Hi, I'd like you to design a small electric flying wing drone for observation. We'd sell it to firms that fit out vehicles for mountain rescue, forest patrols and power-line crews, and they build it into their own kits. So it has to live with what those vehicles already carry. It travels ready to fly in a case of 900 x 500 x 200 mm inside. The chargers are for 21.6 V lithium packs. The elastic launcher ends in two rings of 3 mm wire, each pulling with up to 50 N. Ready to fly it should stay under 3 kg, and crews must be able to change the battery without tools.

It carries 300 g of payload, meaning the camera with its stabilised mount, for 80 minutes. Reckon on an average draw of 130 W with everything on. The operator wants to see from the horizon ahead to straight down, with the picture level in banks of up to 40 degrees either way. Hard turns reach 4 g. There's never a runway, often only stones or stubble, so it must come down at no more than 5 m/s and keep the camera off the ground. That also has to work if the main battery dies in the air. Expect light rain and anything from -10 to 40 °C.

We're planning 200 a year. It's a mid-priced product: crews will lose one now and then, but they won't accept a toy. It'll be built by a short-run prototype workshop. They don't do composite lay-up, and the volume won't pay for injection moulds.

# The design

## What the brief turns into

- **Energy:** 130 W x 1.33 h = 173 Wh.
- **Mass:** I design for 2.5 kg, so a 4 g turn loads the wing with 98 N.
- **Launch:** 50 N forward on each of two hooks.
- **Parachute opening:** I take 8 g, or 200 N.
- **Fastest flight:** I assume 35 m/s, a dynamic pressure of 750 Pa.

Twelve 21700 cells, six in series and two abreast, give 21.6 V x 9 Ah = 194 Wh and weigh 885 g. One row of six would last only 45 minutes. The battery is a third of the aircraft, so the layout starts with it.

## Where the heavy things go

The wing has a 362 mm root chord, 17 degrees of sweep and about 0.24 m² of area. Without a tail, it is stable only if the centre of gravity lies ahead of the neutral point. I estimate those at y = -244 and y = -232, measured from the trailing edge, a margin of 12 mm.

| Choice | Taken | Alternative | Why it loses |
|---|---|---|---|
| Propeller | nose | tail | 120 g of motor moved 380 mm aft shifts the balance 18 mm, more than the whole margin |
| Camera | under the left wing | centreline | pack, camera and parachute in a row take 108 + 92 + 99 = 299 mm, and would end where the wing is 13 mm deep; the packed parachute is 19 |
| Landing | parachute, on its back | belly slide | the camera hangs 31 mm below the belly and would hit stones |
| Skins | formed sheet | printed sections | glued joints across the most loaded surface |

The pack is T-shaped and fills the nose. Its wide part sits 5 mm right of centre, and most of the avionics are in the right wing, against the camera's weight. A 5 mm steel ring behind the firewall finishes the balance.

## A plastic wing on a carbon spar

The skins are 0.8 mm polycarbonate. The main spar is a 10 x 8 mm carbon tube. At 4 g, half the lift is 49 N at about 170 mm: 8,300 N mm / 58 mm³ = 143 MPa, even without help from the skins.

Polycarbonate moves with temperature and carbon hardly does. At the outer rib, 308 mm out, 30 K gives 308 x 65e-6 x 30 = 0.6 mm. So the spar is bonded only in the middle, and the ribs slide on it in 10.2 mm holes.

## Propeller and elevons

The motor gives 0.017 N m/A, so a 24 A limit holds it to 0.4 N m. Continuous output is 0.25 N m at 11,000 rpm, or 288 W. The blades fold. At that speed a 6.5 g blade with its centre at about 70 mm pulls 600 N. The fork's two 2.9 mm cheeks have 34 mm² beside the pivot: 18 MPa.

An elevon needs about 0.1 N m at 35 m/s, with a hinge coefficient of 0.3. The servo's rated 0.15 N m, through a 10 mm arm and a 17 mm horn, gives 0.25 N m. Its 0.38 N m peak puts 38 N into the 115 mm pushrod. A 2 mm rod buckles at 111 N; a 1.5 mm one would at 35 N.

## Keeping the picture level

Two direct-drive gimbal motors turn the camera, with stop pins at 48 degrees each way. Roll is centred on level and pitch on 45 degrees down. If the 166 g on the roll axis is 2 mm out of balance at 4 g, it needs 0.013 N m against 0.03 rated. Pitch, with 89 g, needs 0.007 against 0.02. Silicone washers carry the whole gimbal.

## Coming down

A 1.3 m annular canopy with a drag coefficient of 2.2 sinks at 3.7 m/s with 2.5 kg and 4.1 m/s with 3 kg. A 1.2 m canopy would do at low altitude, with 4.4 m/s at 3 kg, but in thin mountain air it would reach 5 m/s at about 2,500 m, or 1,500 m at 40 °C. The larger canopy's pack is 61.5 x (1.3 / 1.2)² = 72 mm long, in a bay of 99 mm. A servo turns an arm off the belly door, and a spring pushes the pack out. The bridle has one leg at the nose and two at the spar, so the aircraft hangs on its back with the camera on the upper side. The nose leg runs round the right side of the battery hatch, under three strips of tape that the opening parachute tears off; crews renew them when they repack it. The leg pulls on a 2 mm stainless tang. With 200 N aft, 4.7 mm below the firewall, it sees 940 / 21.3 = 44 MPa.

A 1.2 F capacitor keeps the autopilot and latch alive if the battery fails. It holds 15 J at 5 V. I estimate that 4 J is usable and that opening takes 1 J.

## Pieces for 200 a year without moulds

| Pieces | Material | Process | What it asks of the shape |
|---|---|---|---|
| Skins | polycarbonate | formed over a raised tool, routed | no undercuts; openings trimmed afterwards |
| Mid, outer and tail ribs, rear spars | polycarbonate | routed, since a laser chars it | flat, with tabs and notches |
| Frames, tray, strips, hatches, elevons, camera housing | PA12 | powder printing | edges end in lands, not feathers |
| Fins, horns, avionics deck | phenolic laminate | routed | flat |
| Motor cup, spinner, probe, camera carrier | aluminium 6061 | turned | round, with drilled holes; the spinner also has a milled slot |
| Propeller yoke; camera fork | aluminium 7075; 6061 | milled | open from few sides |
| Gimbal base, capsule disc, avionics plate | aluminium 5052 | laser-cut | flat |
| Hooks, pushrods, ejector spring | stainless spring steel | bent or coiled | round wire, threaded at the pushrods' ends |

Motors, servos, radios, blades, cells, canopy and tube are bought.

## Leads and rain

The motor's air leaves by a slot on top of the nose. The motor's base closes the floor of its cup, so little of that air, or of the rain, gets into the wing. Leads cross through holes beside the spar. At the autopilot the latch, the left elevon and the right elevon have three types of plug, JST ZE, PH and XH, and none fits another's socket. The two elevon servos are mirrored, so swapped plugs would reverse the pitch control at launch while roll still looked right. The elevons' sense must still be checked before flight.

## Building and servicing it

The lower frames, ribs, spar, tray and harness go into the lower skin, and the upper skin, with its two hatch frames, closes the wing. The motor, servos, boards, radios, camera, parachute and battery go in from outside and come out the same way. The camera module drops out after two screws, two turn buttons and a plug. The battery swings in nose first, since it is longer than its opening. Two turn buttons hold its hatch, a tab draws it out, and its plug parts outside the wing.

## Check against the brief

| Target | Verdict |
|---|---|
| Case 900 x 500 x 200 mm | met: 812 x 425 x 145 mm over the fin screws, propeller level |
| Chargers for 21.6 V packs | voltage met, 6 x 3.6 V = 21.6 V; the buyer has still to name their plug and charging current |
| Under 3 kg | design mass 2.5 kg; my tally with harness, glue and paint is 2.66 kg; to be weighed |
| 300 g payload | to be tested at 300 g: the module fitted is estimated at 215 g, and a heavier one needs rebalancing |
| 80 minutes | 173 of 194 Wh at 130 W; the draw is to be tested, and a cold pack may fall short, so it must stay warm in the vehicle until launch and be tested in -10 °C air |
| Horizon to straight down | **missed at the top:** the mount reaches it, but the leading edge blocks the lens axis until 5 degrees down, and part of the 12 mm lens opening until about 15; the camera must hang lower by at least 3 mm from lens axis to belly + 6 mm of lens = 9 mm, and further for the upper half of its picture, which costs some drag; the lens's angle of view, which sets how far, and a deeper fairing and gimbal seats have still to be worked out |
| Level in 40 degree banks | travel met, 48 degrees; steadiness to be tested |
| Launcher rings, 50 N | ring size met, 3 mm wire in a 5.3 mm mouth; the 2 mm hook sees about 320 MPa with the ring 5 mm below its seat, which spring steel bears, as it yields above 900 MPa; the glued block behind it is to be tested |
| 5 m/s, camera off the ground | speed met by calculation at low altitude, 4.1 m/s even at 3 kg; in thin mountain air 3 kg reaches 5 m/s at about 4,000 m, or 2,700 m at 40 °C, so higher up it is missed at that mass, and landings there need a larger canopy; the greatest landing height must be asked of the buyer; attitude to be tested |
| Landing with a dead battery | to be tested; it still needs a working autopilot |
| 4 g turns | spar met, with 172 MPa even at 3 kg where such carbon tubes bear 500 MPa or more; the battery hatch, under 35 N, to be tested |
| Battery change without tools | to be tested: hatch, plug and pack need no tools; the parachute's front cord runs round the hatch, since across it the cord would have to be moved aside and put back by hand and, trapped, could spoil the landing; that the opening parachute tears off the cord's tape is to be tested |
| Light rain | to be tested: hatches have 0.4 mm gaps and no seals, so the boards must be varnished, which isn't in the model yet |
| -10 to 40 °C | to be tested: the nylon edge strips move about 0.3 mm more than the skins they are glued to |
| 200 a year, no lay-up or injection moulds | processes met, as the table of pieces has neither; the number isn't shown: the workshop's printing and assembly hours for about four a week have to be worked out |
| Mid price | not costed; pieces and labour must be priced before release |

The weakest point is the 12 mm balance margin. Every aircraft must be balanced before its first flight. That settles only the centre of gravity, so the first prototype must fly with extra nose weight until tests have found the true neutral point.

The model below still has the old camera height, which must be changed before it is sold.

design.py (build123d, millimetres) builds the pieces and their assembly, and ends with product, the parts list, where each made piece names the folder of its shop programs. Its other words: bodies: what moves as one, the first standing still; joins: how the copies of a body hold; joints: a tree, each at 0 in the pose drawn; after: joints that move first; holds_by: the pair that keeps a setting, or hand, or load; lifted: off the floor for this move; stops: copies that meet at the end of a range; loops: pins that close a linkage; springs: their two ends; cables: drawn only; order: each copy with the way it comes from, and how far; show: about six seconds of the product at work; comes_out: pulls right out; flexes: a piece that bends as the hinge; yearly: how many are made in a year; spec: the ratings, loads, sizes and flows of such a product; drives: what moves each axis; tools: tool points with their payload; balances: it walks, flies, swims or balances. Part 1 of 3:

FILE: design.py
"""Electric flying wing of 810 mm span, with a two-axis camera and a landing parachute.

The airframe's pieces share one datum: x along the span (+ is the aircraft's left), y = 0 at the
trailing edge with the nose toward -y, z = 0 on the chord plane, where the two skins meet.
"""

import functools
import math
from bisect import bisect

from build123d import *


# Wing
ALTITUDE = 75  # chord plane above the fin tips
TIP, NOSE = 403, -374
ROOT_CHORD, SWEEP = 362, 17
SKIN = 0.8
BOND, LAND = 0.1, 0.08  # glue line; half of the one between the skins
BELLY = -10
FLOOR = BELLY + SKIN + BOND
LEDGE, RIM = FLOOR + 1.5, FLOOR + 6  # tops of the frames and of their ribs
EDGE, TOP_RAMP, BELLY_RAMP = 0.6, 0.09, 0.15  # trailing edge: half thickness and slopes
CROWN = 0.094  # upper surface over chord
LIP, LIP_RADIUS = 33, 6  # length and radius of the leading edge's underside
NOSE_BLEND = 280
TIP_ROWS = [(0, 0), (345, 0), (370, 1), (381, 4), (389.5, 10), (394, 20), (397, 38), (400, 66), (403, 94), (404, 103), (406, 118), (412, 140)]  # x, chord lost
TIP_THINNING = [(0, 1), (365, 1), (385, 0.97), (397, 0.85), (403, 0.82), (413, 0.9)]  # x, share of the crown
BELLY_ROWS = [(0, 10), (300, 10), (370, 7.5), (403, 4.5), (413, 4)]  # x, depth
PROFILE = [(0, 0), (0.025, 0.35), (0.05, 0.49), (0.1, 0.68), (0.2, 0.9), (0.3, 0.98), (0.4, 0.95), (0.5, 0.82), (0.6, 0.62), (0.7, 0.39), (0.78, 0.23),
           (0.82, 0.18)]  # share of chord, of crown
HUMP_SPAN = [(0, 10), (80, 10), (140, 8), (250, 0), (413, 0)]  # extra depth over battery and camera
HUMP_CHORD = [(0, 0), (0.03, 0), (0.15, 1), (0.3, 1), (0.75, 0), (1, 0)]
NOSE_ROWS = [(-396, 0), (-386, 20), (NOSE, 25), (-355, 26), (-345, 26)]  # y, radius
CHIN_ROWS = [(-330, 24), (-310, 20), (-285, 15), (-250, -4), (-215, -20), (0, -55)]
SPINE_ROWS = [(-330, 30), (-310, 35), (-285, 36), (-250, 26), (-215, -20), (0, -55)]
NOSE_FLARE = [(-400, 1), (-376, 1), (-364, 0.9), (-350, 0.66), (-320, 0.4), (-290, 0.29), (-200, 0.25), (0, 0.25)]  # y, height over width
STATIONS = [0, 6, 12, 17, 21, 24, 27, 30, 34, 39, 45, 52, 60, 70, 82, 96, 112, 130, 150, 172, 196, 222, 248, 273, 296, 316, 333, 347, 359, 369, 377,
            383, 388, 392, 395, 397.5, 399.5, 401, 402.2, 403.2, 404.3, 405.6, 407.5, 410, 413]
SEAM = 0.4  # gap round hatches and covers
TAPE_SPAN = (66, 368)

# Ribs and rear spars are of the skins' own plastic, and slide on the carbon spar as they warm and cool with them
SPAR_AT, SPAR_D, SPAR_HOLE, SPAR_OVERHANG = (-210, 13.5), 10, 10.2, 6
TAIL_RIB, MID_RIB, OUTER_RIB, RIB_T, RIB_TAB = 38, 189, 308, 1.5, -0.5  # above RIB_TAB a rib reaches into the rear spar
NOSE_STRIP, STRIP_ROOT = 5, 36  # depth and start of the strip that both skins lap onto at the leading edge
STRIP_Z = (-5.2, 5.7)  # it ends in lands 1 mm wide or more, short of where it would run out against the skins
TIP_STRIP_TOP = [(-270, 5.5), (-243, 5.5), (-229, 6.5), (-202, 11.5), (-180, 13), (-160, 12), (-110, 9)]  # y, height of that land round the tip
WALL, LEAD_IN = 1.5, 0.3
PILOT, PILOT_DEPTH = 1.8, 9.2  # for the 2.2 x 9.5 thread-forming screws

# Elevons and their linkage
HINGE_ROOT, HINGE_TIP = (40, -48), (383, -29)
HINGE_GAP, HINGE_TAPE, ELEVON_END_GAP, ELEVON_TAIL = 0.3, 0.2, 1.5, -2.5
THROW, ELEVON_WALL = 20, 0.8
HORN_X, HORN_HOLE, HORN_T = 198, (1, -17), 1.5  # the hole lies aft of and below the hinge
SERVO_AT, SERVO_ARM = (-114, -3), 10  # shaft ahead of and below the hinge
SERVO_LUGS = [(-8.7, -13), (19.7, -13)]
ARM_PLANE, ARM_TOP, LATCH_TOP = 3.6, 4.6, 5.6
ROD_D, ROD_OFFSET, ROD_BEND, ROD_LEG, ROD_THREAD, ROD_HOLE = 2, 5, 4, 9.5, 3.6, 2.05
SERVO_BAY = ((152, 212), (-168, -124))
SERVO_SOCKET = (152.2, -150, LEDGE + BOND)
FAIRING_SOLE, FAIRING_PEGS, PEG_D = ((-7, 1.5), (-98, -18)), [(-3, -68), (-3, -24)], 3  # along and aft of the hinge

# Fins
FIN_T = 1
FIN_OUTLINE = [(-120, 11), (-32, -ALTITUDE), (4, -ALTITUDE), (0, 1.5), (-70, 9)]
FIN_SCREWS = [(-98, 2.5), (-68, 1), (-42, 0)]
FIN_CLIPS = [(-57, -23), (-43, -38), (-9, -38)]
FIN_LEAD = (393, -58)

# Propeller drive; its own z points forward from the yoke's middle
PROP_Y, PROP_ANGLE, PIVOT_R = -402, 19, 26
YOKE_W, YOKE_T, FORK_W, FORK_FLOOR, DRIVE_PIN, PIVOT_HOLE = 14, 9, 8.2, 20, 6, 3.2
BLADE_ROWS = [(31, 7.6, 7.4, 40, 0), (37, 12, 6, 38, 0), (45, 20, 4.6, 35, 0), (56, 24, 3.6, 30, 0), (75, 23, 2.8, 23, 0.5), (98, 19, 2, 18, 1),
              (116, 13, 1.5, 15, 0.5), (127, 8, 1.1, 14, -1), (133, 3, 0.7, 13, -2.5)]  # radius, chord, thickness, angle, lead
SPINNER = [(18, -7), (13.5, 7), (3.6, 19)]
SPINNER_ROOM = [(16.5, -7), (12.5, 4.5), (6, 13.5)]
SPINNER_SEAT, SHAFT_END = 16.5, 13
MOTOR_D, MOTOR_BACK = 35, -44
MOTOR_HOLES = [(9.5, 0), (-9.5, 0), (0, 12.5), (0, -12.5)]  # 19 x 25 motor cross, M3
CUP_FLANGE, CUP_OD, CUP_ID, CUP_FLOOR = (50, 1.5), 38.8, 36.6, 2.5
CUP_FACE = NOSE - 0.15
CUP_DEPTH = PROP_Y - MOTOR_BACK - CUP_FACE + CUP_FLANGE[1]
CUP_SCREWS = [(21.7 * math.cos(math.radians(a)), 21.7 * math.sin(math.radians(a))) for a in (45, 135, 225, 315)]
CUP_BACK = PROP_Y - MOTOR_BACK + CUP_FLOOR
LEAD_HOLE, LEAD_D, LEAD_BORE = (-9, -9), 9.5, 8
MOTOR_PLUG, MOTOR_PLUG_AT, PHASE_PITCH = (17, 20, 7), (4, -327, -17), 5.2  # it hangs in the motor's leads, in the chin
CUP_VENTS, VENT_D, VENT_Y = (-39, -13, 13, 39), 6.5, -361.5  # degrees from the top
OUTLET = ((-16, 16), (VENT_Y - 3.5, VENT_Y + 3.5))  # where the motor's air leaves, on top of the nose
RISER_AT, TANG_T, TANG_W, TANG_EYE, TANG_HEAD = (0, -365, -29.5), 2, 8, 4, (15, 3)  # the eye
TANG_TOP = -CUP_OD / 2 - 0.2
TRIM_T = 5  # a steel ring behind the firewall balances the wing

# Battery bay
BATTERY_BAY = ((-91, 91), (-294, -216))
BATTERY_BUTTONS = [(-49.5, -211.5), (49.5, -211.5)]
BUTTON_T, BUTTON_SHOULDER = 2.6, 4
BUTTON_PEG, PEG_RADIUS, PEG_GROOVE = 2, 4.6, (2.4, 1.4)  # a peg in a groove stops each button when shut and when open

# The pack fills the nose and lies to the right, against the camera. That puts the centre of gravity at a fifth of the mean chord,
# ahead of the neutral point at y = -232
CELL_PITCH, CELL_R, CELL_LENGTH = 21.6, 11, 72  # 21700 cells in their sleeve
CELL_RISE = CELL_PITCH * math.sin(math.radians(60))
BATTERY_AT, BATTERY_PLAY = (-5, -294.5, 2.9), 0.5  # the middle of the second full row
SWING_AT, SWING = (-294, -60), 44  # the pack is swung in about this line, between two guides
TRAY_X, TRAY_BACK, TRAY_END, SILL, SILL_X = 86, -218, -190.1, (-316, -301), 32
CRADLES, GUIDES = [(-17, -14), (14, 17)], [(-67, -65), (60, 62)]
TONGUE_X, HATCH_RAMP = (78, 85.5), 1.5
PAD, PAD_Y, PAD_SQUEEZED = (27, 12, 5), -287.5, 3.5
PULL_TAB, PULL_TAB_Y = (20, 50, 0.8), -250
PLUG, PLUG_AT = (8.2, 32, 15.8), (81.6, -260, -4)  # a mated XT60 pair
POWER_BOARD, POWER_AT, POWER_HOLES = (112, 30), (-2.5, -233.5, 34.5), [(x, y) for x in (-45.5, 39) for y in (-12, 12)]
POWER_PLUGS, POLE_PITCH = {"battery": (-49, 5.2), "motor": (-49, -5.2), "harness": (48.5, 0)}, 7.2

# Parachute
CHUTE_BAY = ((-85, 85), (-189, -90))
DOOR_TAPE, DOOR_OPEN, DOOR_RIB, DOOR_GIVE = 0.1, 180, -5.5, 0.6
DOOR_WEB, DOOR_WEB_T = [(25, 2), (44, -3)], 1.1  # x and top of the web on the door's cross rib; thin, so that it swings past the latch's bracket
DOOR_HINGE = (CHUTE_BAY[1][1] - SEAM / 2, BELLY - DOOR_TAPE)
TUB_ENDS, TUB_WALL = (-189.2, -85.8), 0.8
LATCH_GAP, STRIKER_Y = 0.5, -184.5  # the arm runs clear of the belly and bears on a pad of the door
LATCH_AT = (0, -196, BELLY - LATCH_GAP + 2 * ARM_PLANE - ARM_TOP)
LATCH_FEET, LATCH_SCREW_Y, LATCH_SEAT = [(-13, -6.3), (17.3, 24)], -186, -4.5
LATCH_TONGUE, LATCH_BOSS = 2.3, 7.4  # the tongues bear the ejector spring for as long as the parachute is packed
LATCH_SCREWS = [(sum(xs) / 2, LATCH_SCREW_Y) for xs in LATCH_FEET]
RISER_EXIT = -66
CORD_TAPE, CORD_ROOM = (12, 10, 0.2), 3.2  # strips that hold the bridle's front leg, and their width over the cord
CORD_TAPES = [(-84, -303, 90), (-97.7, -276, 0), (-97.7, -235, 0)]  # x, y, turn; round the battery hatch, clear of its seam
BRIDLE_EYE, EYE_D, CHUTE_FRONT = (40, -185.5, 3), 10, -179.5
EJECTOR_Y, EJECTOR_Z, SPRING_D, SPRING_WIRE, SPRING_FITTED, SPRING_FREE = -164, 14.4, 17, 1, 10.5, 43.5

# Camera module; its own origin is where the roll and pitch axes cross
CAMERA_AT = (136, -259, -7)
CAMERA_BAY, CAMERA_BAY_END = (96.5, 175.5), -200
CAMERA_SCREWS = [(105, -314), (152, -300)]
CAMERA_BUTTONS = [(92.5, -204), (179.5, -204)]
BUTTON_LOBES = [(0, -1), (0, -1), (1, 0), (-1, 0)]  # where the battery's and the camera's buttons point when shut
FAIRING_Y, FAIRING_R, FAIRING_LENGTH = -231, 37, 66
CAPSULE_R, CAPSULE_WALL, CAPSULE_BACK, SLOT_W = 34, 1.3, 32, 32
CAPSULE_LUGS = [(x, z) for x in (-20, 20) for z in (-20, 20)]
GIMBAL_HOLES = [(6 * math.cos(math.radians(a)), 6 * math.sin(math.radians(a))) for a in (45, 135, 225, 315)]  # M2 on a 12 mm circle
ROLL_D, ROLL_LENGTH, PITCH_D, PITCH_LENGTH, STATOR_LENGTH = 28, 16, 23, 12, 5.5  # 2206 and 1804 gimbal motors
LINK_IN, LINK_T, LINK_H, LINK_FILLET, LINK_FRONT = 25.5, 3, 20, 3.5, -8.5
CABLE_WAY, SLEEVE_SEAT, BEARING_SEAT, AXLE = 5.2, 5.02, 7.02, (3, 18)
ROLL_FACE, BASE_T = 33, 2
ROLL_BACK = ROLL_FACE + ROLL_LENGTH
GIMBAL_STOP, STOP_PIN, ROLL_PIN_R, PITCH_PIN_R = 48, (2, 16), 20, 15  # pins end both axes just beyond the 45 degrees in use
STOP_PIN_BORE = 1.2  # coiled spring pins, which grip by their own spring; drawn at the size of their holes
ROLL_PINS = [(-ROLL_PIN_R, 0), (ROLL_PIN_R, 0)]
GIMBAL_CONTROLLER, CONTROLLER_FEET = (40, 28, 5), 2.2
BASE_EARS = [(-26, 6), (26, 6), (0, -23)]
CAMERA_SOCKET = (94.5, -224, RIM + BOND)
CARRIER_R, CARRIER_WALL, CARRIER_FACE, CARRIER_FLOOR = 26, 1.5, LINK_IN - PITCH_LENGTH, 2.5
CAMERA_HOLES = [(14, -8), (14, 8)]
WINDOW_D, LOOK_DOWN = 17, 45
PITCH_PIN_ANGLE = GIMBAL_STOP + math.degrees(math.asin((LINK_H + STOP_PIN[0]) / 2 / PITCH_PIN_R))  # from the link's arm, in the middle of the range
PITCH_PINS = [(PITCH_PIN_R * math.cos(a), PITCH_PIN_R * math.sin(a)) for a in (math.radians(s * PITCH_PIN_ANGLE - LOOK_DOWN) for s in (1, -1))]
CAPSULE_DRAINS, DRAIN_D = (37, 29), 2.5  # degrees from the bottom, place behind the centre

# Avionics under the grey plate; the modem under the left panel
PLATE, PLATE_AT, PLATE_T = (62, 99), (-135, -249.5), 1.5
PLATE_SCREWS = [(x, y) for x in (-27.5, 27.5) for y in (-45.5, -16, 16, 45.5)] + [(0, -45.5), (0, 45.5)]
DECK, DECK_T, DECK_POSTS, STANDOFF = (46, 71), 1.5, [(x, y) for x in (-20, 20) for y in (-32, 32)], 12
ESC, ESC_X, TRANSMITTER, TRANSMITTER_X = (25, 50, 10), 11, (21, 56, 10), -13  # side by side on the plate, which cools them
RESERVE, AIR_DATA, AIR_DATA_Y = (17, 39, 4), (18, 10, 6), -30  # on the deck
DECK_Z = BELLY + PLATE_T + STANDOFF
AUTOPILOT, MOUNT_H, MOUNT_THREAD, BOARD_T = (46, 55), 10, 4, 1.6
AUTOPILOT_HOLES = [(x, y) for x in (-15.25, 15.25) for y in (-15.25, 15.25)]  # 30.5 mm flight-controller square, M3
AUTOPILOT_PLUGS = {"right servo": (-16, 24), "latch": (-6.5, 22), "left servo": (3, 24), "camera": (14.5, 24), "harness": (16, 0), "receiver": (-19, -5),
                   "switch": (-19, 6), "airspeed": (-17.1, -23.5), "reserve": (-8.5, -23.5), "throttle": (-1.1, -23.5), "video": (7, -23.5), "modem": (16.3, -23.5)}
TOP_BAY, TOP_SCREW_INSET, TOP_SCREW_SINK = ((-170, -100), (-287, -207)), 5.5, 2.8  # the hatch over the autopilot's sockets
ANTENNA_AT, ANTENNA_SINK, WHIP, WHIP_RAKE = (-146, -216), 3.5, 39, 30  # for the video link
MODEM_BAY, MODEM_AT, MODEM_SEAT = [(213, -281), (297, -255), (290, -206), (202, -234)], (250, -245), BELLY + 1.5
GNSS_AT, GNSS_BAY, SWITCH_AT = (-245, -238), 46, (-177, -204)
PROBE_X, PROBE_SEAT = -301, -266
PROBE_ROWS = [(5, -6), (5, 0), (8, 0), (8, 8), (4.5, 12), (4.5, 37)]  # diameter, place ahead of the seat
PROBE_BORE, PROBE_TIP, PROBE_STEP, STATIC_AT, STATIC_D = 3, 2.05, 27, 21, 1
AIR_TUBE, STATIC_X, NIPPLE_END = (2, 1.4), PROBE_X + 4.5, -246
PROBE_BLOCK = ((-OUTER_RIB + RIB_T / 2 + BOND, STATIC_X + 3.5), (PROBE_SEAT, PROBE_SEAT + 13))
HOOK_AT, HOOK_TOP, HOOK_D, HOOK_DROP, HOOK_BEND, HOOK_TOE = (313, -255.5), 3, 2, 15, 4, 4  # its mouth takes a ring of 3 mm wire


# ---------------------------------------------------------------- the wing's surface

def curve(rows):
    """A smooth curve through the rows that never overshoots them."""
    xs, ys = zip(*rows)
    rates = [(d - c) / (b - a) for a, b, c, d in zip(xs, xs[1:], ys, ys[1:])]
    slopes = [rates[0], *(2 * p * q / (p + q) if p * q > 0 else 0 for p, q in zip(rates, rates[1:])), rates[-1]]

    def value(x):
        if not xs[0] < x < xs[-1]:
            k = 0 if x <= xs[0] else -1
            return ys[k] + slopes[k] * (x - xs[k])
        k = bisect(xs, x) - 1
        h = xs[k + 1] - xs[k]
        t = (x - xs[k]) / h
        return (1 + 2 * t) * (1 - t) ** 2 * ys[k] + t * (1 - t) ** 2 * h * slopes[k] + t * t * (3 - 2 * t) * ys[k + 1] + t * t * (t - 1) * h * slopes[k + 1]

    return value


def blend(a, b, reach):
    """The larger of two values, with a fillet where they cross."""
    return max(a, b) + max(reach - abs(a - b), 0) ** 3 / (6 * reach * reach)


tip_loss, tip_thinning, belly_depth, hump_span, hump_chord, nose_flare = map(curve, (TIP_ROWS, TIP_THINNING, BELLY_ROWS, HUMP_SPAN, HUMP_CHORD, NOSE_FLARE))
profile = curve([(math.sqrt(u), v) for u, v in PROFILE + [(u, (1 - u) * TOP_RAMP / CROWN) for u in (0.85, 0.9, 0.95, 1)]])
nose_square = {side: curve([(y, r * abs(r)) for y, r in NOSE_ROWS + rows]) for side, rows in ((1, SPINE_ROWS), (-1, CHIN_ROWS))}


def chord(x):
    return ROOT_CHORD - math.hypot(x, 8 * max(1 - abs(x) / 40, 0) ** 2) * math.tan(math.radians(SWEEP)) - tip_loss(abs(x))


def height_squared(x, y, side):
    """Aerofoil and nose blended into one surface; negative ahead of the leading edge."""
    c = chord(x)
    s = y + c
    if s <= 0:
        foil = 2 * LIP_RADIUS * s
    elif side > 0:
        thinning = 1 - (1 - tip_thinning(abs(x))) * min(max((-y - 40) / 60, 0), 1)
        foil = (thinning * CROWN * c * profile(math.sqrt(s / c)) + hump_span(abs(x)) * hump_chord(s / c) + EDGE * min(s / c / 0.8, 1)) ** 2
    else:
        foil = blend(-belly_depth(abs(x)), BELLY_RAMP * y - EDGE, 4) ** 2 * (1 - max(1 - s / LIP, 0) ** 4)
    return blend(foil, nose_square[side](y) - (x * nose_flare(y)) ** 2, NOSE_BLEND)


def height(x, y, side):
    """From the chord plane to the upper (1) or lower (-1) surface."""
    if y > -5:
        return EDGE - y * (TOP_RAMP if side > 0 else BELLY_RAMP)
    return math.sqrt(max(height_squared(x, y, side), 0))


@functools.cache
def leading_edge(x):
    ahead, behind = -400, -60
    while behind - ahead > 1e-9:
        y = (ahead + behind) / 2
        ahead, behind = (ahead, y) if height_squared(x, y, -1) > 0 else (y, behind)
    return behind


def inner_z(x, y, side):
    """Where a rib's edge lies: a glue line inside the skin."""
    slope = [(height(x + dx, y + dy, side) - height(x - dx, y - dy, side)) / 0.2 for dx, dy in ((0.1, 0), (0, 0.1))]
    return side * (height(x, y, side) - (SKIN + BOND) * math.hypot(1, *slope))


def surface_point(x, t, side, depth, end):
    """The point at t (0 to 1) from the leading edge to y = end, so deep under the surface."""
    def outside(x, t):
        y = leading_edge(x) + (end - leading_edge(x)) * t * t * (3 - t) / 2
        return Vector(x, y, side * height(x, y, side) if t > 0 else 0)

    if not depth:
        return outside(x, t)
    across = outside(x + 0.02, t) - outside(x - 0.02, t)
    along = outside(x, t + 0.002) - outside(x, t - 0.002) if t else Vector(0, 0, side)
    return outside(x, t) - across.cross(along).normalized() * depth * side


def foil_edge(x, side, depth, end, count=36):
    points = [surface_point(x, k / count, side, depth, end) for k in range(count + 1)]
    if abs(x) == STATIONS[-1]:
        points = [Vector(x, p.Y, p.Z) for p in points]
    return Edge.make_spline(points, parameters=[k / count for k in range(count + 1)])


def lines(*points):
    return [Edge.make_line(a, b) for a, b in zip(points, points[1:])]


SPAN = [-x for x in STATIONS[:0:-1]] + STATIONS


@functools.cache
def outer_half(side):
    sections = [Wire([e := foil_edge(x, side, 0, 0), *lines(e @ 1, Vector(x, 0, 0), e @ 0)]) for x in SPAN]
    return Solid.make_loft(sections) & Solid.make_box(2 * TIP, 400, 60, Plane((-TIP, NOSE, LAND if side > 0 else -60 - LAND)))


@functools.cache
def inner_half(side):
    """The inside of a skin, run on past its trim lines: the shape of its forming tool."""
    sections = []
    for x in SPAN:
        edge = foil_edge(x, side, SKIN, 25)
        nose, tail = edge @ 0, edge @ 1
        sections.append(Wire([edge, *lines(tail, Vector(tail.X, tail.Y, -6 * side), Vector(nose.X, nose.Y - 0.3, -6 * side), nose)]))
    return Solid.make_loft(sections)


@functools.cache
def room():
    """All that is inside the wing, less a glue line."""
    sections = []
    for x in SPAN:
        top, bottom = (foil_edge(x, side, SKIN + 0.7 * BOND, -10) for side in (1, -1))
        sections.append(Wire([top, *lines(top @ 1, bottom @ 1), bottom]))
    return Solid.make_loft(sections)


def fairing_dome(depth):
    """The blister behind the camera, with a flared foot."""
    r = FAIRING_R - depth
    with BuildPart() as dome:
        with BuildSketch(Plane.XZ):
            with BuildLine():
                side = CenterArc((0, 0), r, -88, 75)
                foot = TangentArc(side @ 1, (r + 1.4 + 0.6 * depth, -2.5 + 1.5 * depth), tangent=side % 1)
                Polyline(foot @ 1, (0, (foot @ 1).Y), (0, (side @ 0).Y), side @ 0)
            make_face()
        revolve(axis=Axis.Z)
        scale(by=(1, (FAIRING_LENGTH - depth) / r, 1))
    return Pos(CAMERA_AT[0], FAIRING_Y, CAMERA_AT[2]) * dome.part


@functools.cache
def shell(side):
    """A skin as it leaves its tool."""
    skin = outer_half(side) - inner_half(side)
    return skin if side > 0 else skin + fairing_dome(0) - fairing_dome(SKIN)


# ---------------------------------------------------------------- features and outlines

CUT, KEEP = Mode.SUBTRACT, Mode.INTERSECT


def block(xs, ys, zs, mode=Mode.ADD):
    with Locations((sum(xs) / 2, sum(ys) / 2, sum(zs) / 2)):
        Box(*(abs(b - a) for a, b in (xs, ys, zs)), mode=mode)


def rounds(places, d, span, axis="z", mode=Mode.ADD):
    """Cylinders along an axis, at places given in the two other coordinates."""
    mid, turn = sum(span) / 2, {"x": (0, 90, 0), "y": (90, 0, 0), "z": (0, 0, 0)}[axis]
    with Locations(*[{"x": (mid, a, b), "y": (a, mid, b), "z": (a, b, mid)}[axis] for a, b in places]):
        Cylinder(d / 2, abs(span[1] - span[0]), rotation=turn, mode=mode)


def holes(places, d, span, axis="z"):
    rounds(places, d, span, axis, CUT)


def slab(sketch, zs, mode=Mode.ADD):
    extrude(Pos(0, 0, zs[0]) * sketch, amount=zs[1] - zs[0], dir=(0, 0, 1), mode=mode)


def outline(corners, radius=0, grow=0):
    """A polygon with rounded corners, grown or shrunk all round."""
    with BuildSketch() as sketch:
        Polygon(*corners, align=None)
        if grow:
            offset(amount=grow, kind=Kind.INTERSECTION)
        if radius:
            fillet(sketch.vertices(), max(radius + grow, 0.5))
    return sketch.sketch


def corners(xs, ys):
    return [(xs[0], ys[0]), (xs[1], ys[0]), (xs[1], ys[1]), (xs[0], ys[1])]


def flipped(points, side=-1):
    return [(side * x, y) for x, y in points[::side]]


def pairs(places):
    return [(side * x, y) for x, y in places for side in (1, -1)]


def around(centre, places):
    return [(centre[0] + x, centre[1] + y) for x, y in places]


def turned(rows, axis="z"):
    """Revolves (radius, place) rows about the x or z axis."""
    with BuildSketch(Plane.XZ) as section:
        Polygon(*[(r, h) if axis == "z" else (h, r) for r, h in rows], align=None)
    revolve(section.sketch, Axis.Z if axis == "z" else Axis.X)


def mirrored(part):
    with BuildPart() as other:
        add(part)
        mirror(about=Plane.YZ, mode=Mode.REPLACE)
    return other.part


def hinge_y(x):
    return HINGE_ROOT[1] + (HINGE_TIP[1] - HINGE_ROOT[1]) * (x - HINGE_ROOT[0]) / (HINGE_TIP[0] - HINGE_ROOT[0])


def hinge_point(x):
    return Vector(x, hinge_y(x), EDGE - TOP_RAMP * hinge_y(x) + HINGE_TAPE / 2)


HINGE_WAY = (hinge_point(HINGE_TIP[0]) - hinge_point(HINGE_ROOT[0])).normalized()
LINKAGE = Plane(hinge_point(HORN_X), x_dir=HINGE_WAY, z_dir=HINGE_WAY.cross(Vector(-HINGE_WAY.Y, HINGE_WAY.X, 0)))  # x along the left hinge, y aft, z up
ARM_PIN = (SERVO_AT[0], SERVO_AT[1] - SERVO_ARM)
ROD_LENGTH = math.dist(ARM_PIN, HORN_HOLE)


def linkage_point(along, aft, up):
    return LINKAGE.from_local_coords((along, aft, up))


WING_SERVO = Plane(linkage_point(-ARM_PLANE, *SERVO_AT), x_dir=LINKAGE.y_dir, z_dir=HINGE_WAY)
LATCH_SERVO = Plane(LATCH_AT, x_dir=(1, 0, 0), z_dir=(0, 0, -1))
PLATE_BAY = corners(*[(c - size / 2, c + size / 2) for c, size in zip(PLATE_AT, PLATE)])


def behind_edge(x, distance):
    return x, -chord(x) + distance


def camera_bay(grow=0):
    return outline([behind_edge(CAMERA_BAY[0], 9), behind_edge(CAMERA_BAY[1], 9), (CAMERA_BAY[1], CAMERA_BAY_END), (CAMERA_BAY[0], CAMERA_BAY_END)], 4.5, grow)


def servo_bay(side):
    """The opening for a servo, with the slot for its rod."""
    (x0, x1), (y0, y1) = SERVO_BAY
    rod = lambda y, off: (linkage_point(ROD_OFFSET + off, y - hinge_y(HORN_X), ARM_PIN[1]).X, y)
    return outline(flipped([(x0, y0), (x1, y0), (x1, y1 - 5), rod(y1 + 2, 2.5), rod(-58, 2.5), rod(-58, -2.5), rod(y1, -2.5), (x0, y1)], side), 2)


def elevon_bay(side):
    x0, x1 = HINGE_ROOT[0], HINGE_TIP[0]
    return outline(flipped([(x0, hinge_y(x0) - HINGE_GAP), (x1, hinge_y(x1) - HINGE_GAP), (x1, 8), (x0, 8)], side), 2)


def probe_notch():
    return outline(corners((PROBE_X - 4.5, PROBE_X + 4.5), (PROBE_SEAT - 12, PROBE_SEAT + 0.5)), 2)


def receiver_bay(grow=0):
    return outline(corners(*[(c - GNSS_BAY / 2, c + GNSS_BAY / 2) for c in GNSS_AT]), 6, grow)


def top_bay(grow=0):
    return outline(corners(*TOP_BAY), 6, grow)


def fairing_pegs():
    return [tuple(linkage_point(along, aft, -10))[:2] for along, aft in FAIRING_PEGS]


def button_pegs():
    """Each stands a quarter turn from its button's lobe."""
    return [(x + PEG_RADIUS * dy, y - PEG_RADIUS * dx) for (x, y), (dx, dy) in zip(BATTERY_BUTTONS + CAMERA_BUTTONS, BUTTON_LOBES)]


def tang_slot():
    return outline(corners((-TANG_T / 2, TANG_T / 2), (RISER_AT[1] - TANG_W / 2, RISER_AT[1] + TANG_W / 2)), 0.8, 1)


def edge_openings():
    return {"left elevon": elevon_bay(1), "right elevon": elevon_bay(-1), "probe notch": probe_notch()}


def upper_openings():
    return {"receiver bay": receiver_bay(), "top bay": top_bay(), "air outlet": outline(corners(*OUTLET), 2), **edge_openings()}


def lower_openings():
    return {"camera bay": camera_bay(), "battery bay": outline(corners(*BATTERY_BAY), 4.5), "parachute bay": outline(corners(*CHUTE_BAY), 2),
            "avionics bay": outline(PLATE_BAY, 2, SEAM), "modem bay": outline(MODEM_BAY, 3),
            "left servo bay": servo_bay(1), "right servo bay": servo_bay(-1), "tang slot": tang_slot(), **edge_openings()}


LOWER_HOLES = {"latch": (7.6, [LATCH_AT[:2]]), "switch": (6.4, [SWITCH_AT]), "button screws and hook blocks": (4.5, BATTERY_BUTTONS + CAMERA_BUTTONS + pairs([HOOK_AT])),
               "fairings' pegs": (PEG_D + 0.3, pairs(fairing_pegs())), "buttons' pegs and antenna leads": (2.4, button_pegs() + pairs([FIN_LEAD]))}


# ---------------------------------------------------------------- skins and structure

def trimmed_skin(side, openings, drilled):
    with BuildPart() as skin:
        add(shell(side))
        slab(Sketch(list(openings.values())), (-60, 60), CUT)
        for d, places in drilled.values():
            holes(places, d, (-60, 60))
    return skin.part


def make_upper_skin():
    return trimmed_skin(1, upper_openings(), {})


def make_lower_skin():
    return trimmed_skin(-1, lower_openings(), LOWER_HOLES)


@functools.cache
def make_left_edge_tape():
    sections = []
    for k in range(13):
        x = TAPE_SPAN[0] + (TAPE_SPAN[1] - TAPE_SPAN[0]) * k / 12
        slope, edges = (leading_edge(x + 0.5) - leading_edge(x - 0.5)), []
        for depth in (-0.1, -0.5):
            points = [surface_point(x, abs(t) / 50, 1 if t >= 0 else -1, depth, 0) for t in range(-4, 10)]
            edges.append(Edge.make_spline([Vector(x, p.Y + (x - p.X) * slope, p.Z) for p in points], parameters=list(range(14))))
        sections.append(Wire([edges[0], *lines(edges[0] @ 1, edges[1] @ 1), edges[1], *lines(edges[1] @ 0, edges[0] @ 0)]))
    with BuildPart() as tape:
        add(Solid.make_loft(sections))
    return tape.part


def make_right_edge_tape():
    with BuildPart() as tape:
        add(mirrored(make_left_edge_tape()))
        holes([(PROBE_X, 0)], 8.4, (PROBE_SEAT - 15, PROBE_SEAT + 5), "y")
    return tape.part


def flat_rib(top, bottom, cutouts=(), bores=(), thickness=RIB_T):
    """A flat piece between two rows of points, joined by arcs."""
    with BuildPart() as rib:
        with BuildSketch():
            with BuildLine():
                for row in (top, bottom):
                    for a, b, c in zip(row[::2], row[1::2], row[2::2]):
                        bow = abs((Vector(b) - Vector(a)).cross((Vector(c) - Vector(a)).normalized()).Z)
                        ThreePointArc(a, b, c) if bow > 0.04 else Line(a, c)
                Line(top[0], bottom[0])
                Line(top[-1], bottom[-1])
            make_face()
            for cutout in cutouts:
                add(cutout, mode=CUT)
            for place, d in bores:
                with Locations(place):
                    Circle(d / 2, mode=CUT)
        extrude(amount=thickness)
    return rib.part


def wing_rib(x, start, end, **openings):
    ys = [start + (end - start) * (k / 24) ** 1.6 for k in range(25)]
    top, bottom = ([(y, side * min(side * inner_z(x + dx, y, side) for dx in (-RIB_T / 2, RIB_T / 2))) for y in ys] for side in (1, -1))
    return flat_rib(top, bottom, **openings)


def spar_rib(x, cutouts=(), bores=()):
    """A rib that slides on the main spar, and whose tab lies in a notch of the rear spar."""
    end = hinge_y(x - RIB_T / 2) - HINGE_GAP - BOND
    under_tab = outline(corners((end - RIB_T - 2 * BOND, 0), (-20, RIB_TAB)))
    return wing_rib(x, 8 - chord(x), end, cutouts=[under_tab, *cutouts], bores=[(SPAR_AT, SPAR_HOLE), *bores])


def make_mid_rib():
    arch = outline(corners((SERVO_BAY[1][0] - 6, SERVO_BAY[1][1] + 6), (-20, 12)), 4)
    return spar_rib(MID_RIB, [arch], [((-266, 5), 16), ((-238, 8), 24), ((-190, 9), 20), ((-98, 1), 12), ((-78, -0.5), 10)])


def make_outer_rib():
    return spar_rib(OUTER_RIB, bores=[((-186, 7), 22), ((-158, 6), 22), ((-131, 4), 18), ((-107, 2), 15), ((-86, 0), 11)])


def make_tail_rib():
    return wing_rib(TAIL_RIB, TUB_ENDS[1] + 4.3, -14)


REAR_SPAR_START = Vector(TAIL_RIB + RIB_T / 2 + 0.3, hinge_y(TAIL_RIB + RIB_T / 2) - HINGE_GAP - BOND, 0)
REAR_SPAR = Plane(REAR_SPAR_START, x_dir=(HINGE_WAY.X, HINGE_WAY.Y, 0), z_dir=(HINGE_WAY.Y, -HINGE_WAY.X, 0))


def make_rear_spar():
    places = [(s, REAR_SPAR.from_local_coords((s, 0, 0))) for s in range(0, 345, 43)]
    ribs = [REAR_SPAR.to_local_coords(Vector(x, hinge_y(x) - HINGE_GAP - RIB_T / 2, 0)).X for x in (MID_RIB, OUTER_RIB)]
    notches = [outline(corners((s - RIB_T / 2, s + RIB_T / 2), (RIB_TAB, 10)), grow=2 * BOND) for s in ribs]
    return flat_rib(*([(s, inner_z(p.X, p.Y, side)) for s, p in places] for side in (1, -1)), cutouts=notches)


def make_main_spar():
    with BuildPart() as spar:
        rounds([(0, 0)], SPAR_D, (-OUTER_RIB - SPAR_OVERHANG, OUTER_RIB + SPAR_OVERHANG), "x")
        holes([(0, 0)], SPAR_D - 2, (-TIP, TIP), "x")
    return spar.part


def behind_nose(x, depth):
    """So far inside the leading edge, square to it."""
    slope = (leading_edge(x + 0.05) - leading_edge(x - 0.05)) / 0.1
    step = depth / math.hypot(1, slope)
    return x - slope * step, leading_edge(x) + step


def nose_band(stations, start, end):
    """The plan of a strip inside the leading edge, from x = start to x = end."""
    back = [behind_nose(x, NOSE_STRIP) for x in stations]
    return outline([(0, NOSE), (TIP + 5, NOSE), (TIP + 5, back[-1][1]), *back[::-1]]) & outline(corners((start, end), (NOSE, 0)))


def nose_strip(end):
    with BuildPart() as strip:
        slab(nose_band((30, 39, 52, 70, 340), STRIP_ROOT + BOND, end), STRIP_Z)
        for side in (1, -1):  # a fork places the mid rib
            x = MID_RIB + side * (RIB_T / 2 + BOND)
            block((x, x + side * 1.2), (3 - chord(MID_RIB), 12 - chord(MID_RIB)), (-3, 3))
        add(room(), mode=KEEP)
    return strip.part


def make_left_nose_strip():
    return nose_strip(OUTER_RIB - BOND)


def make_right_nose_strip():  # it ends at the probe's block
    return mirrored(nose_strip(-PROBE_BLOCK[0][1] - BOND))


FIN_FACE, TIP_RIB_NOSE = TIP + 0.15, -116


@functools.cache
def make_left_tip_strip():  # from the outer rib round the tip, which it closes ahead of the fin
    with BuildPart() as strip:
        block((TIP - 3, TIP), (-175, TIP_RIB_NOSE), (-10, 20))
        slab(nose_band((300, 347, 369, 381, 388, 392, 395, 399.5, 406), OUTER_RIB, TIP), (-15, 20))
        block((0, TIP), (TIP_RIB_NOSE - BOND, 0), (-15, 20), CUT)
        with BuildSketch(Plane.YZ):  # the land along its top
            Polygon(*TIP_STRIP_TOP, (0, 25), (NOSE, 25), align=None)
        extrude(amount=TIP, mode=CUT)
        add(room(), mode=KEEP)
    return strip.part


def make_right_tip_strip():
    return mirrored(make_left_tip_strip())


@functools.cache
def make_left_tip_rib():
    with BuildPart() as rib:
        block((TIP - 2.5, FIN_FACE), (TIP_RIB_NOSE, -14), (-10, 20))
        block((HINGE_TIP[0] + 1, TIP), (-33, -30), (-10, 20))
        block((HINGE_TIP[0] + 1, HINGE_TIP[0] + 3), (-33, -14), (-10, 20))
        for y, _ in FIN_SCREWS:
            block((FIN_FACE - PILOT_DEPTH - 0.8, TIP), (y - 3, y + 3), (-10, 20))
        add(room(), mode=KEEP)
        holes(FIN_SCREWS, PILOT, (FIN_FACE - PILOT_DEPTH, TIP + 1), "x")
    return rib.part


def make_right_tip_rib():
    return mirrored(make_left_tip_rib())


def make_fin():
    with BuildPart() as fin:
        with BuildSketch() as plan:
            Polygon(*FIN_OUTLINE, align=None)
            fillet(plan.vertices(), 1.5)
        extrude(amount=FIN_T)
        holes(FIN_SCREWS, 2.4, (0, FIN_T))
        holes(FIN_CLIPS, 2 + BOND, (0, FIN_T))
    return fin.part


def make_wire_clip():
    with BuildPart() as clip:
        turned([(0, -FIN_T - 0.4), (1, -FIN_T - 0.4), (1, 0), (2, 0), (2, 2.2), (1.4, 2.8), (0, 2.8)])
        block((-3, 3), (-0.6, 0.6), (0.6, 3), CUT)
    return clip.part


@functools.cache
def make_left_hook_block():
    with BuildPart() as lump:
        block((OUTER_RIB + RIB_T / 2 + BOND, HOOK_AT[0] + 7), (HOOK_AT[1] - 3.3, HOOK_AT[1] + 14), (-12, 20))
        add(room(), mode=KEEP)
        rounds([HOOK_AT], 4.2, (0.3 - height(*HOOK_AT, -1), 0))  # a spigot places it in the skin
        holes([HOOK_AT], HOOK_D + 0.1, (-12, HOOK_TOP))
    return lump.part


def make_right_hook_block():
    return mirrored(make_left_hook_block())


def bent_wire(d, points, radius):
    with BuildPart() as wire:
        with BuildLine() as path:
            FilletPolyline(*points, radius=radius)
        with BuildSketch(Plane(points[0], z_dir=Vector(points[1]) - Vector(points[0]))):
            Circle(d / 2)
        sweep(path=path.line)
    return wire.part


def make_launch_hook():
    return bent_wire(HOOK_D, [(0, 0, 0), (0, 0, -HOOK_DROP - HOOK_BEND), (0, HOOK_BEND + HOOK_TOE, -HOOK_DROP - HOOK_BEND)], HOOK_BEND)


def make_probe_block():
    (x0, x1), (front, back) = PROBE_BLOCK
    chamber = PROBE_SEAT - PROBE_ROWS[0][1]
    with BuildPart() as lump:
        block((x0, x1), (front, back), (-12, 20))
        add(room(), mode=KEEP)
        holes([(PROBE_X, 0)], PROBE_ROWS[0][0] + BOND, (front, chamber), "y")
        block((PROBE_X - 2.5, STATIC_X + 1.5), (chamber, chamber + 2), (-2.5, 2.5), CUT)  # static pressure, from the probe to its nipple
        holes([(PROBE_X, 0), (STATIC_X, 0)], AIR_TUBE[0] + BOND, (chamber, back), "y")
    return lump.part


def make_probe():
    """The inner tube takes the pitot pressure from the tip; the room round it takes the static pressure from four holes."""
    back, front = PROBE_ROWS[0][1], PROBE_ROWS[-1][1]
    with BuildPart() as probe:
        turned([(PROBE_BORE / 2, back), *[(d / 2, z) for d, z in PROBE_ROWS], (PROBE_TIP / 2, front), (PROBE_TIP / 2, PROBE_STEP), (PROBE_BORE / 2, PROBE_STEP)])
        for axis in "xy":
            holes([(0, STATIC_AT)], STATIC_D, (-3, 3), axis)
    return probe.part


# ---------------------------------------------------------------- elevons

def elevon_section(x, wall=0):
    y = hinge_y(x) + HINGE_GAP
    top, bottom = (lambda y: EDGE - TOP_RAMP * y - wall), (lambda y: -EDGE + BELLY_RAMP * y + wall)
    heel = y + (top(y) - bottom(y)) * math.tan(math.radians(THROW + 1))
    tail = ELEVON_TAIL - 6 * wall
    return Plane.YZ.offset(x) * outline([(y + 1.5 * wall, top(y + 1.5 * wall)), (heel + 1.3 * wall, bottom(heel + 1.3 * wall)), (tail, bottom(tail)), (tail, top(tail))])


@functools.cache
def make_left_elevon():
    root, tip = HINGE_ROOT[0] + ELEVON_END_GAP, HINGE_TIP[0] - ELEVON_END_GAP
    with BuildPart() as elevon:
        loft([elevon_section(root), elevon_section(tip)])
        for start, end in ((root, HORN_X - 5), (HORN_X + 5, tip)):  # hollow from both ends
            loft([elevon_section(start, ELEVON_WALL), elevon_section(end, ELEVON_WALL)], mode=CUT)
        with Locations(LINKAGE):
            block((-HORN_T / 2 - BOND, HORN_T / 2 + BOND), (7 - BOND, 17 + BOND), (-15, -3.4), CUT)
    return elevon.part


def make_right_elevon():
    return mirrored(make_left_elevon())


def make_hinge_tape():
    with BuildPart() as tape:
        Box(HINGE_TIP[0] - HINGE_ROOT[0] - 6, 14, HINGE_TAPE)
    return tape.part


def make_horn():
    aft, down = HORN_HOLE
    with BuildPart() as horn:
        with BuildSketch() as plan:
            Polygon((7, -3.5), (7, -10), (aft - 2.6, down + 2), (aft - 2.6, down - 2.6), (aft + 3, down - 2.6), (17, -8.5), (17, -3.5), align=None)
            fillet(plan.vertices().filter_by(lambda v: v.Y < -9), 2)
        extrude(amount=HORN_T)
        holes([HORN_HOLE], ROD_HOLE, (0, HORN_T))
    return horn.part


def make_pushrod():
    return bent_wire(ROD_D, [(0, 0, -ROD_LEG), (0, 0, 0), (ROD_LENGTH, 0, 0), (ROD_LENGTH, 0, -ROD_LEG)], ROD_BEND)


def make_servo_case():
    with BuildPart() as case:
        block((-6, 17), (-6, 6), (-26, 0))
        fillet(case.edges().filter_by(Axis.Z), 1)
        block((-11, 22), (-1, 1), (-17, -9))
        holes(SERVO_LUGS, 2.3, (-1, 1), "y")
        holes([(0, 0)], 5.1, (-4, 0))
    return case.part


def make_servo_output():
    with BuildPart() as output:
        rounds([(0, 0)], 5, (-4, 3.5))
        holes([(0, 0)], 2, (-2, 3.5))
    return output.part


def servo_arm(length, width, top, pin):
    with BuildPart() as arm:
        with BuildSketch(Plane.XY.offset(2 * ARM_PLANE - ARM_TOP)):
            Circle(3.5)
            SlotCenterPoint((length / 2, 0), (length, 0), width)
        extrude(amount=top + ARM_TOP - 2 * ARM_PLANE)
        rounds([(0, 0)], 7, (0.6, top))
        holes([(0, 0)], 5, (0, 3.5))
        holes([(0, 0)], 2.2, (0, top))
        if pin:
            holes([(length, 0)], ROD_HOLE, (0, top))
    return arm.part


def make_servo_arm():
    return servo_arm(SERVO_ARM, 5, ARM_TOP, True)


def make_latch_arm():
    return servo_arm(13, 6, LATCH_TOP, False)


def servo_posts(foot):
    """Two posts behind a servo's lugs, in the servo's own coordinates."""
    block((-13, -6.3), (1, PILOT_DEPTH), (-17, foot))
    block((17.3, 24), (1, PILOT_DEPTH), (-17, foot))
    holes(SERVO_LUGS, PILOT, (1, PILOT_DEPTH + 1), "y")


@functools.cache
def make_left_servo_frame():
    (x0, x1), (y0, y1) = SERVO_BAY
    with BuildPart() as frame:
        slab(outline(corners(*SERVO_BAY), 2, 4), (FLOOR, RIM))
        slab(outline(corners(*SERVO_BAY), 2, 1.5), (LEDGE, RIM), CUT)
        slab(outline(corners((x0 + 6, x1 - 0.5), (y0 + 2, y1 - 6)), 2), (FLOOR, LEDGE), CUT)
        block((x1 - 10, x1 - 0.5), (y1 - 9, y1 + 5), (FLOOR, LEDGE + 1.6), CUT)
        block((x1 - 36, x1 - 13), (y0 - 2, y1 + 2), (LEDGE, 9.5))
        block((x0, x1), (y0, y1), (LEDGE, 8), CUT)
        with Locations(WING_SERVO):
            servo_posts(-9)
    return frame.part


def make_right_servo_frame():
    return mirrored(make_left_servo_frame())


def rod_fairing(wall):
    rows = [(-127.5, 9, -14.6), (-122, 15.6, -17.4), (-110, 16, -17.9), (-70, 16, -19.3), (-30, 16.5, -20.8), (-5, 17, -21.6),
            (11 + wall, 17, -21.6)]  # aft of the hinge, width, bottom
    sections = []
    for k, (aft, width, bottom) in enumerate(rows):
        half, low = width / 2 - wall, bottom + wall
        place = Plane(linkage_point(0.5, aft + (wall if k == 0 else 0), 0), x_dir=HINGE_WAY, z_dir=-LINKAGE.y_dir)
        with BuildSketch(place) as section:
            with Locations((0, (low - 5) / 2)):
                RectangleRounded(2 * half, -5 - low, min(4.2, half + wall - 1) - wall)
        sections.append(section.sketch.face().outer_wire())
    return Solid.make_loft(sections, ruled=True)


@functools.cache
def make_left_servo_cover():
    with BuildPart() as cover:
        add(rod_fairing(0))
        add(Pos(0, 0, -BOND) * outer_half(-1), mode=CUT)
        with BuildSketch(Plane(LINKAGE.origin, x_dir=LINKAGE.y_dir, z_dir=HINGE_WAY)):  # room for the elevon to go down
            Polygon((-1, 0), (-1, -11.4), (13, -14.2), (13, 0), align=None)
        extrude(amount=12, both=True, mode=CUT)
        (x0, x1), (y0, y1) = SERVO_BAY
        slab(outline([(x0, y0), (x1, y0), (x1, y1 - 5), (x1 - 4, y1), (x0, y1)], 2, -SEAM), (BELLY - 0.15, BELLY + SKIN))
        add(rod_fairing(1), mode=CUT)
        with BuildPart():  # a sole, taped to the skin beside the rod's slot
            with Locations(LINKAGE):
                block(*FAIRING_SOLE, (-20, 0))
            add(Pos(0, 0, -BOND - 1) * outer_half(-1), mode=KEEP)
            add(Pos(0, 0, -BOND) * outer_half(-1), mode=CUT)
        for x, y in fairing_pegs():  # they take knocks from the side
            rounds([(x, y)], PEG_D, (-height(x, y, -1) - 0.6, -height(x, y, -1) + SKIN + 0.6))
    return cover.part


def make_right_servo_cover():
    return mirrored(make_left_servo_cover())


# ---------------------------------------------------------------- propeller drive

def make_firewall():
    (_, y, _), (head_w, head_h) = RISER_AT, TANG_HEAD
    with BuildPart() as wall:
        block((-STRIP_ROOT, STRIP_ROOT), (CUP_FACE, CUP_BACK), (-30, 30))
        add(room(), mode=KEEP)
        holes([(0, 0)], CUP_OD + 0.3, (NOSE - 1, CUP_BACK), "y")
        chamfer(wall.edges().filter_by(GeomType.CIRCLE).sort_by(Axis.Y)[0], LEAD_IN)
        holes(CUP_SCREWS, PILOT, (NOSE - 1, VENT_Y), "y")
        slab(outline(corners(*OUTLET), 2), (0, 30), CUT)  # the duct from the cup's vents
        for width, bottom in ((head_w, TANG_TOP - head_h), (TANG_W, -30)):  # the tang hangs by its head in the keel
            block((-TANG_T / 2 - BOND, TANG_T / 2 + BOND), (y - width / 2 - BOND, y + width / 2 + BOND), (bottom, 0), CUT)
    return wall.part


def make_trim_weight():
    y, half = CUP_BACK + BOND, STRIP_ROOT - 2
    xs = [half * math.sin(math.radians(a)) for a in range(-90, 91, 15)]
    top, bottom = ([(x, side * min(side * inner_z(x, y + dy, side) - 0.2 for dy in (0, TRIM_T))) for x in xs] for side in (1, -1))
    return flat_rib(top, bottom, bores=[((0, 0), CUP_OD + 0.4)], thickness=TRIM_T)


VENT_Z = CUP_FACE - CUP_FLANGE[1] - VENT_Y

def make_motor_cup():
    """z = 0 at the flange's front. Its floor shuts the wing, so that the motor's air, and rain, leave by the vents."""
    (flange_d, flange_t), back = CUP_FLANGE, -CUP_DEPTH - CUP_FLOOR
    with BuildPart() as cup:
        turned([(5, back), (CUP_OD / 2 - 0.5, back), (CUP_OD / 2, back + 0.5), (CUP_OD / 2, -flange_t), (flange_d / 2, -flange_t), (flange_d / 2, -0.5),
                (flange_d / 2 - 0.5, 0),
                (CUP_ID / 2, 0), (CUP_ID / 2, -CUP_DEPTH), (5, -CUP_DEPTH)])
        holes(CUP_SCREWS, 2.4, (-flange_t, 0))
        holes(MOTOR_HOLES, 3.4, (back, -CUP_DEPTH))
        holes([LEAD_HOLE], LEAD_D, (back, -CUP_DEPTH))
        for angle in CUP_VENTS:
            with Locations(Rot(0, 0, angle)):
                holes([(0, VENT_Z)], VENT_D, (0, CUP_OD), "y")
    return cup.part


def bush(hole, bore, length):
    with BuildPart() as liner:
        turned([(bore / 2, -length), (hole / 2 - 0.04, -length), (hole / 2 - 0.04, 0), (hole / 2 + 1, 0), (hole / 2 + 1, 0.5), (bore / 2, 0.5)])
    return liner.part


def make_lead_bush():
    return bush(LEAD_D, LEAD_BORE, CUP_FLOOR - 0.1)


def make_motor_plug():
    return unit(MOTOR_PLUG)


def make_motor_stator():
    r, vents = MOTOR_D / 2, MOTOR_BACK + 3
    with BuildPart() as stator:
        turned([(0, MOTOR_BACK), (r - 2, MOTOR_BACK), (r - 2, MOTOR_BACK + 5.5), (r, MOTOR_BACK + 5.5), (r, MOTOR_BACK + 6.5), (14.5, MOTOR_BACK + 6.5), (14.5, -12), (0, -12)])
        holes([(0, 0)], 5.1, (MOTOR_BACK + 2, -12))
        holes(MOTOR_HOLES, 3, (MOTOR_BACK, MOTOR_BACK + 5))
        with PolarLocations(0, 4, 45):  # air passes between the windings, and out through the open sides of the base
            holes([(10.5, 0)], 6, (vents, -12))
            block((7.5, r), (-4, 4), (MOTOR_BACK + 1, MOTOR_BACK + 5.5), CUT)
    return stator.part


def make_motor_rotor():
    r, face = MOTOR_D / 2, -YOKE_T / 2
    with BuildPart() as rotor:
        turned([(0, MOTOR_BACK + 2), (2.5, MOTOR_BACK + 2), (2.5, -11.5), (15, -11.5), (15, MOTOR_BACK + 7), (r, MOTOR_BACK + 7), (r, -9), (r - 1, -8), (9, -8),
                (8.5, face), (2.5, face), (2.5, SHAFT_END), (0, SHAFT_END)])
        rounds([(DRIVE_PIN, 0)], 2, (face, face + 3))
        holes([(0, 0)], 2.5, (SHAFT_END - 6, SHAFT_END))
        with PolarLocations(12.5, 6, 30):
            holes([(0, 0)], 4, (-12, -7))
    return rotor.part


def fork_gap(side, grow=0):
    return outline(flipped(corners((FORK_FLOOR, PIVOT_R + 10), (-FORK_W / 2, FORK_W / 2)), side), 2, grow)


def make_yoke():
    with BuildPart() as yoke:
        with BuildSketch(Plane.XZ):
            SlotCenterToCenter(2 * PIVOT_R, YOKE_T)
        extrude(amount=YOKE_W / 2, both=True)
        for side in (1, -1):
            slab(fork_gap(side), (-YOKE_T, YOKE_T), CUT)
        holes(pairs([(PIVOT_R, 0)]), PIVOT_HOLE, (-YOKE_W, YOKE_W), "y")
        holes([(0, 0)], 5.05, (-YOKE_T, YOKE_T))
        holes(pairs([(DRIVE_PIN, 0)]), 2.1, (-YOKE_T, YOKE_T))
    return yoke.part


def make_blade():
    """Its origin is the pivot; 8 mm root and 3 mm bore of folding propellers."""
    with BuildPart() as blade:
        for r, width, thick, angle, lead in BLADE_ROWS:
            with BuildSketch(Plane.YZ.offset(r - PIVOT_R)):
                with Locations((lead, 0)):
                    Ellipse(width / 2, thick / 2, rotation=angle)
        loft()
        rounds([(0, 0)], 8, (-4, 4), "y")
        block((0, 5.5), (-4, 4), (-4, 4))
        block((FORK_FLOOR - PIVOT_R + 0.02, 0), (-2, 2), (1, 4))  # the heel stops it when open
        holes([(0, 0)], 3.1, (-4, 4), "y")
    return blade.part


def make_spinner():
    (r0, z0), _, (_, z1) = SPINNER
    with BuildPart() as spinner:
        with BuildSketch(Plane.XZ):
            with BuildLine():
                ThreePointArc(*SPINNER)
                Polyline(SPINNER[-1], (2.5, z1), (2.5, SPINNER_SEAT), (1.4, SPINNER_SEAT), (1.4, SPINNER_ROOM[-1][1]), *SPINNER_ROOM[::-1], SPINNER[0])
            make_face()
        revolve(axis=Axis.Z)
        block((-r0 - 1, r0 + 1), (-YOKE_W / 2 - 0.1, YOKE_W / 2 + 0.1), (z0, YOKE_T / 2), CUT)
    return spinner.part


def make_riser_tang():
    """Its origin is the eye; the cup keeps its head in the firewall."""
    top = TANG_TOP - RISER_AT[2]
    with BuildPart() as tang:
        with BuildSketch():
            Circle(TANG_W / 2)
            Rectangle(TANG_W, top, align=(Align.CENTER, Align.MIN))
            with Locations((0, top)):
                Rectangle(*TANG_HEAD, align=(Align.CENTER, Align.MAX))
        extrude(amount=TANG_T)
        holes([(0, 0)], TANG_EYE, (0, TANG_T))
    return tang.part


def make_cord_bush():
    return bush(TANG_EYE, 2.8, TANG_T)


# ---------------------------------------------------------------- battery bay

PACK_ENDS = (BATTERY_AT[0] - CELL_LENGTH - BATTERY_PLAY, BATTERY_AT[0] + CELL_LENGTH + BATTERY_PLAY)
PACK_BOTTOM = BATTERY_AT[2] - CELL_R
PAD_SEAT = BATTERY_AT[2] + CELL_RISE + CELL_R + PAD_SQUEEZED
SWING_R = math.dist(SWING_AT, (BATTERY_AT[1] + CELL_PITCH / 2, BATTERY_AT[2] + CELL_RISE)) + CELL_R + BATTERY_PLAY


def pack_shape(grow=0):
    """Four rows of two cells with a fifth row on top; in the middle, two single cells reach on into the nose."""
    half = CELL_PITCH / 2
    rows = [(-2 * half, 0), (4 * half, 0), (half, CELL_RISE)]
    nose = [(-4 * half, 0), (0, 0), (half, CELL_RISE), (-half, CELL_RISE)]
    with BuildPart() as pack:
        for x, length, cells in ((0, 2 * CELL_LENGTH, rows), (-BATTERY_AT[0], CELL_LENGTH, nose)):
            with BuildSketch(Plane.YZ.offset(x)):
                Polygon(*cells, align=None)
                offset(amount=CELL_R + grow)
            extrude(amount=length / 2 + (BATTERY_PLAY if grow else 0), both=True)
    return pack.part


def make_battery():
    return pack_shape()


def make_pull_tab():
    return unit(PULL_TAB)


def make_battery_plug():
    return unit(PLUG)


def button_seats(first, last):
    """A boss for each button's insert, and the peg that stops the button and places the piece in the skin."""
    places, pegs = (BATTERY_BUTTONS + CAMERA_BUTTONS)[first:last], button_pegs()[first:last]
    rounds(places, 8, (FLOOR, FLOOR + 7))
    rounds(pegs, 4, (FLOOR, FLOOR + 3))
    rounds(pegs, BUTTON_PEG, (BELLY - PEG_GROOVE[1] + 0.3, FLOOR))
    holes(places, 4, (FLOOR, FLOOR + 7))
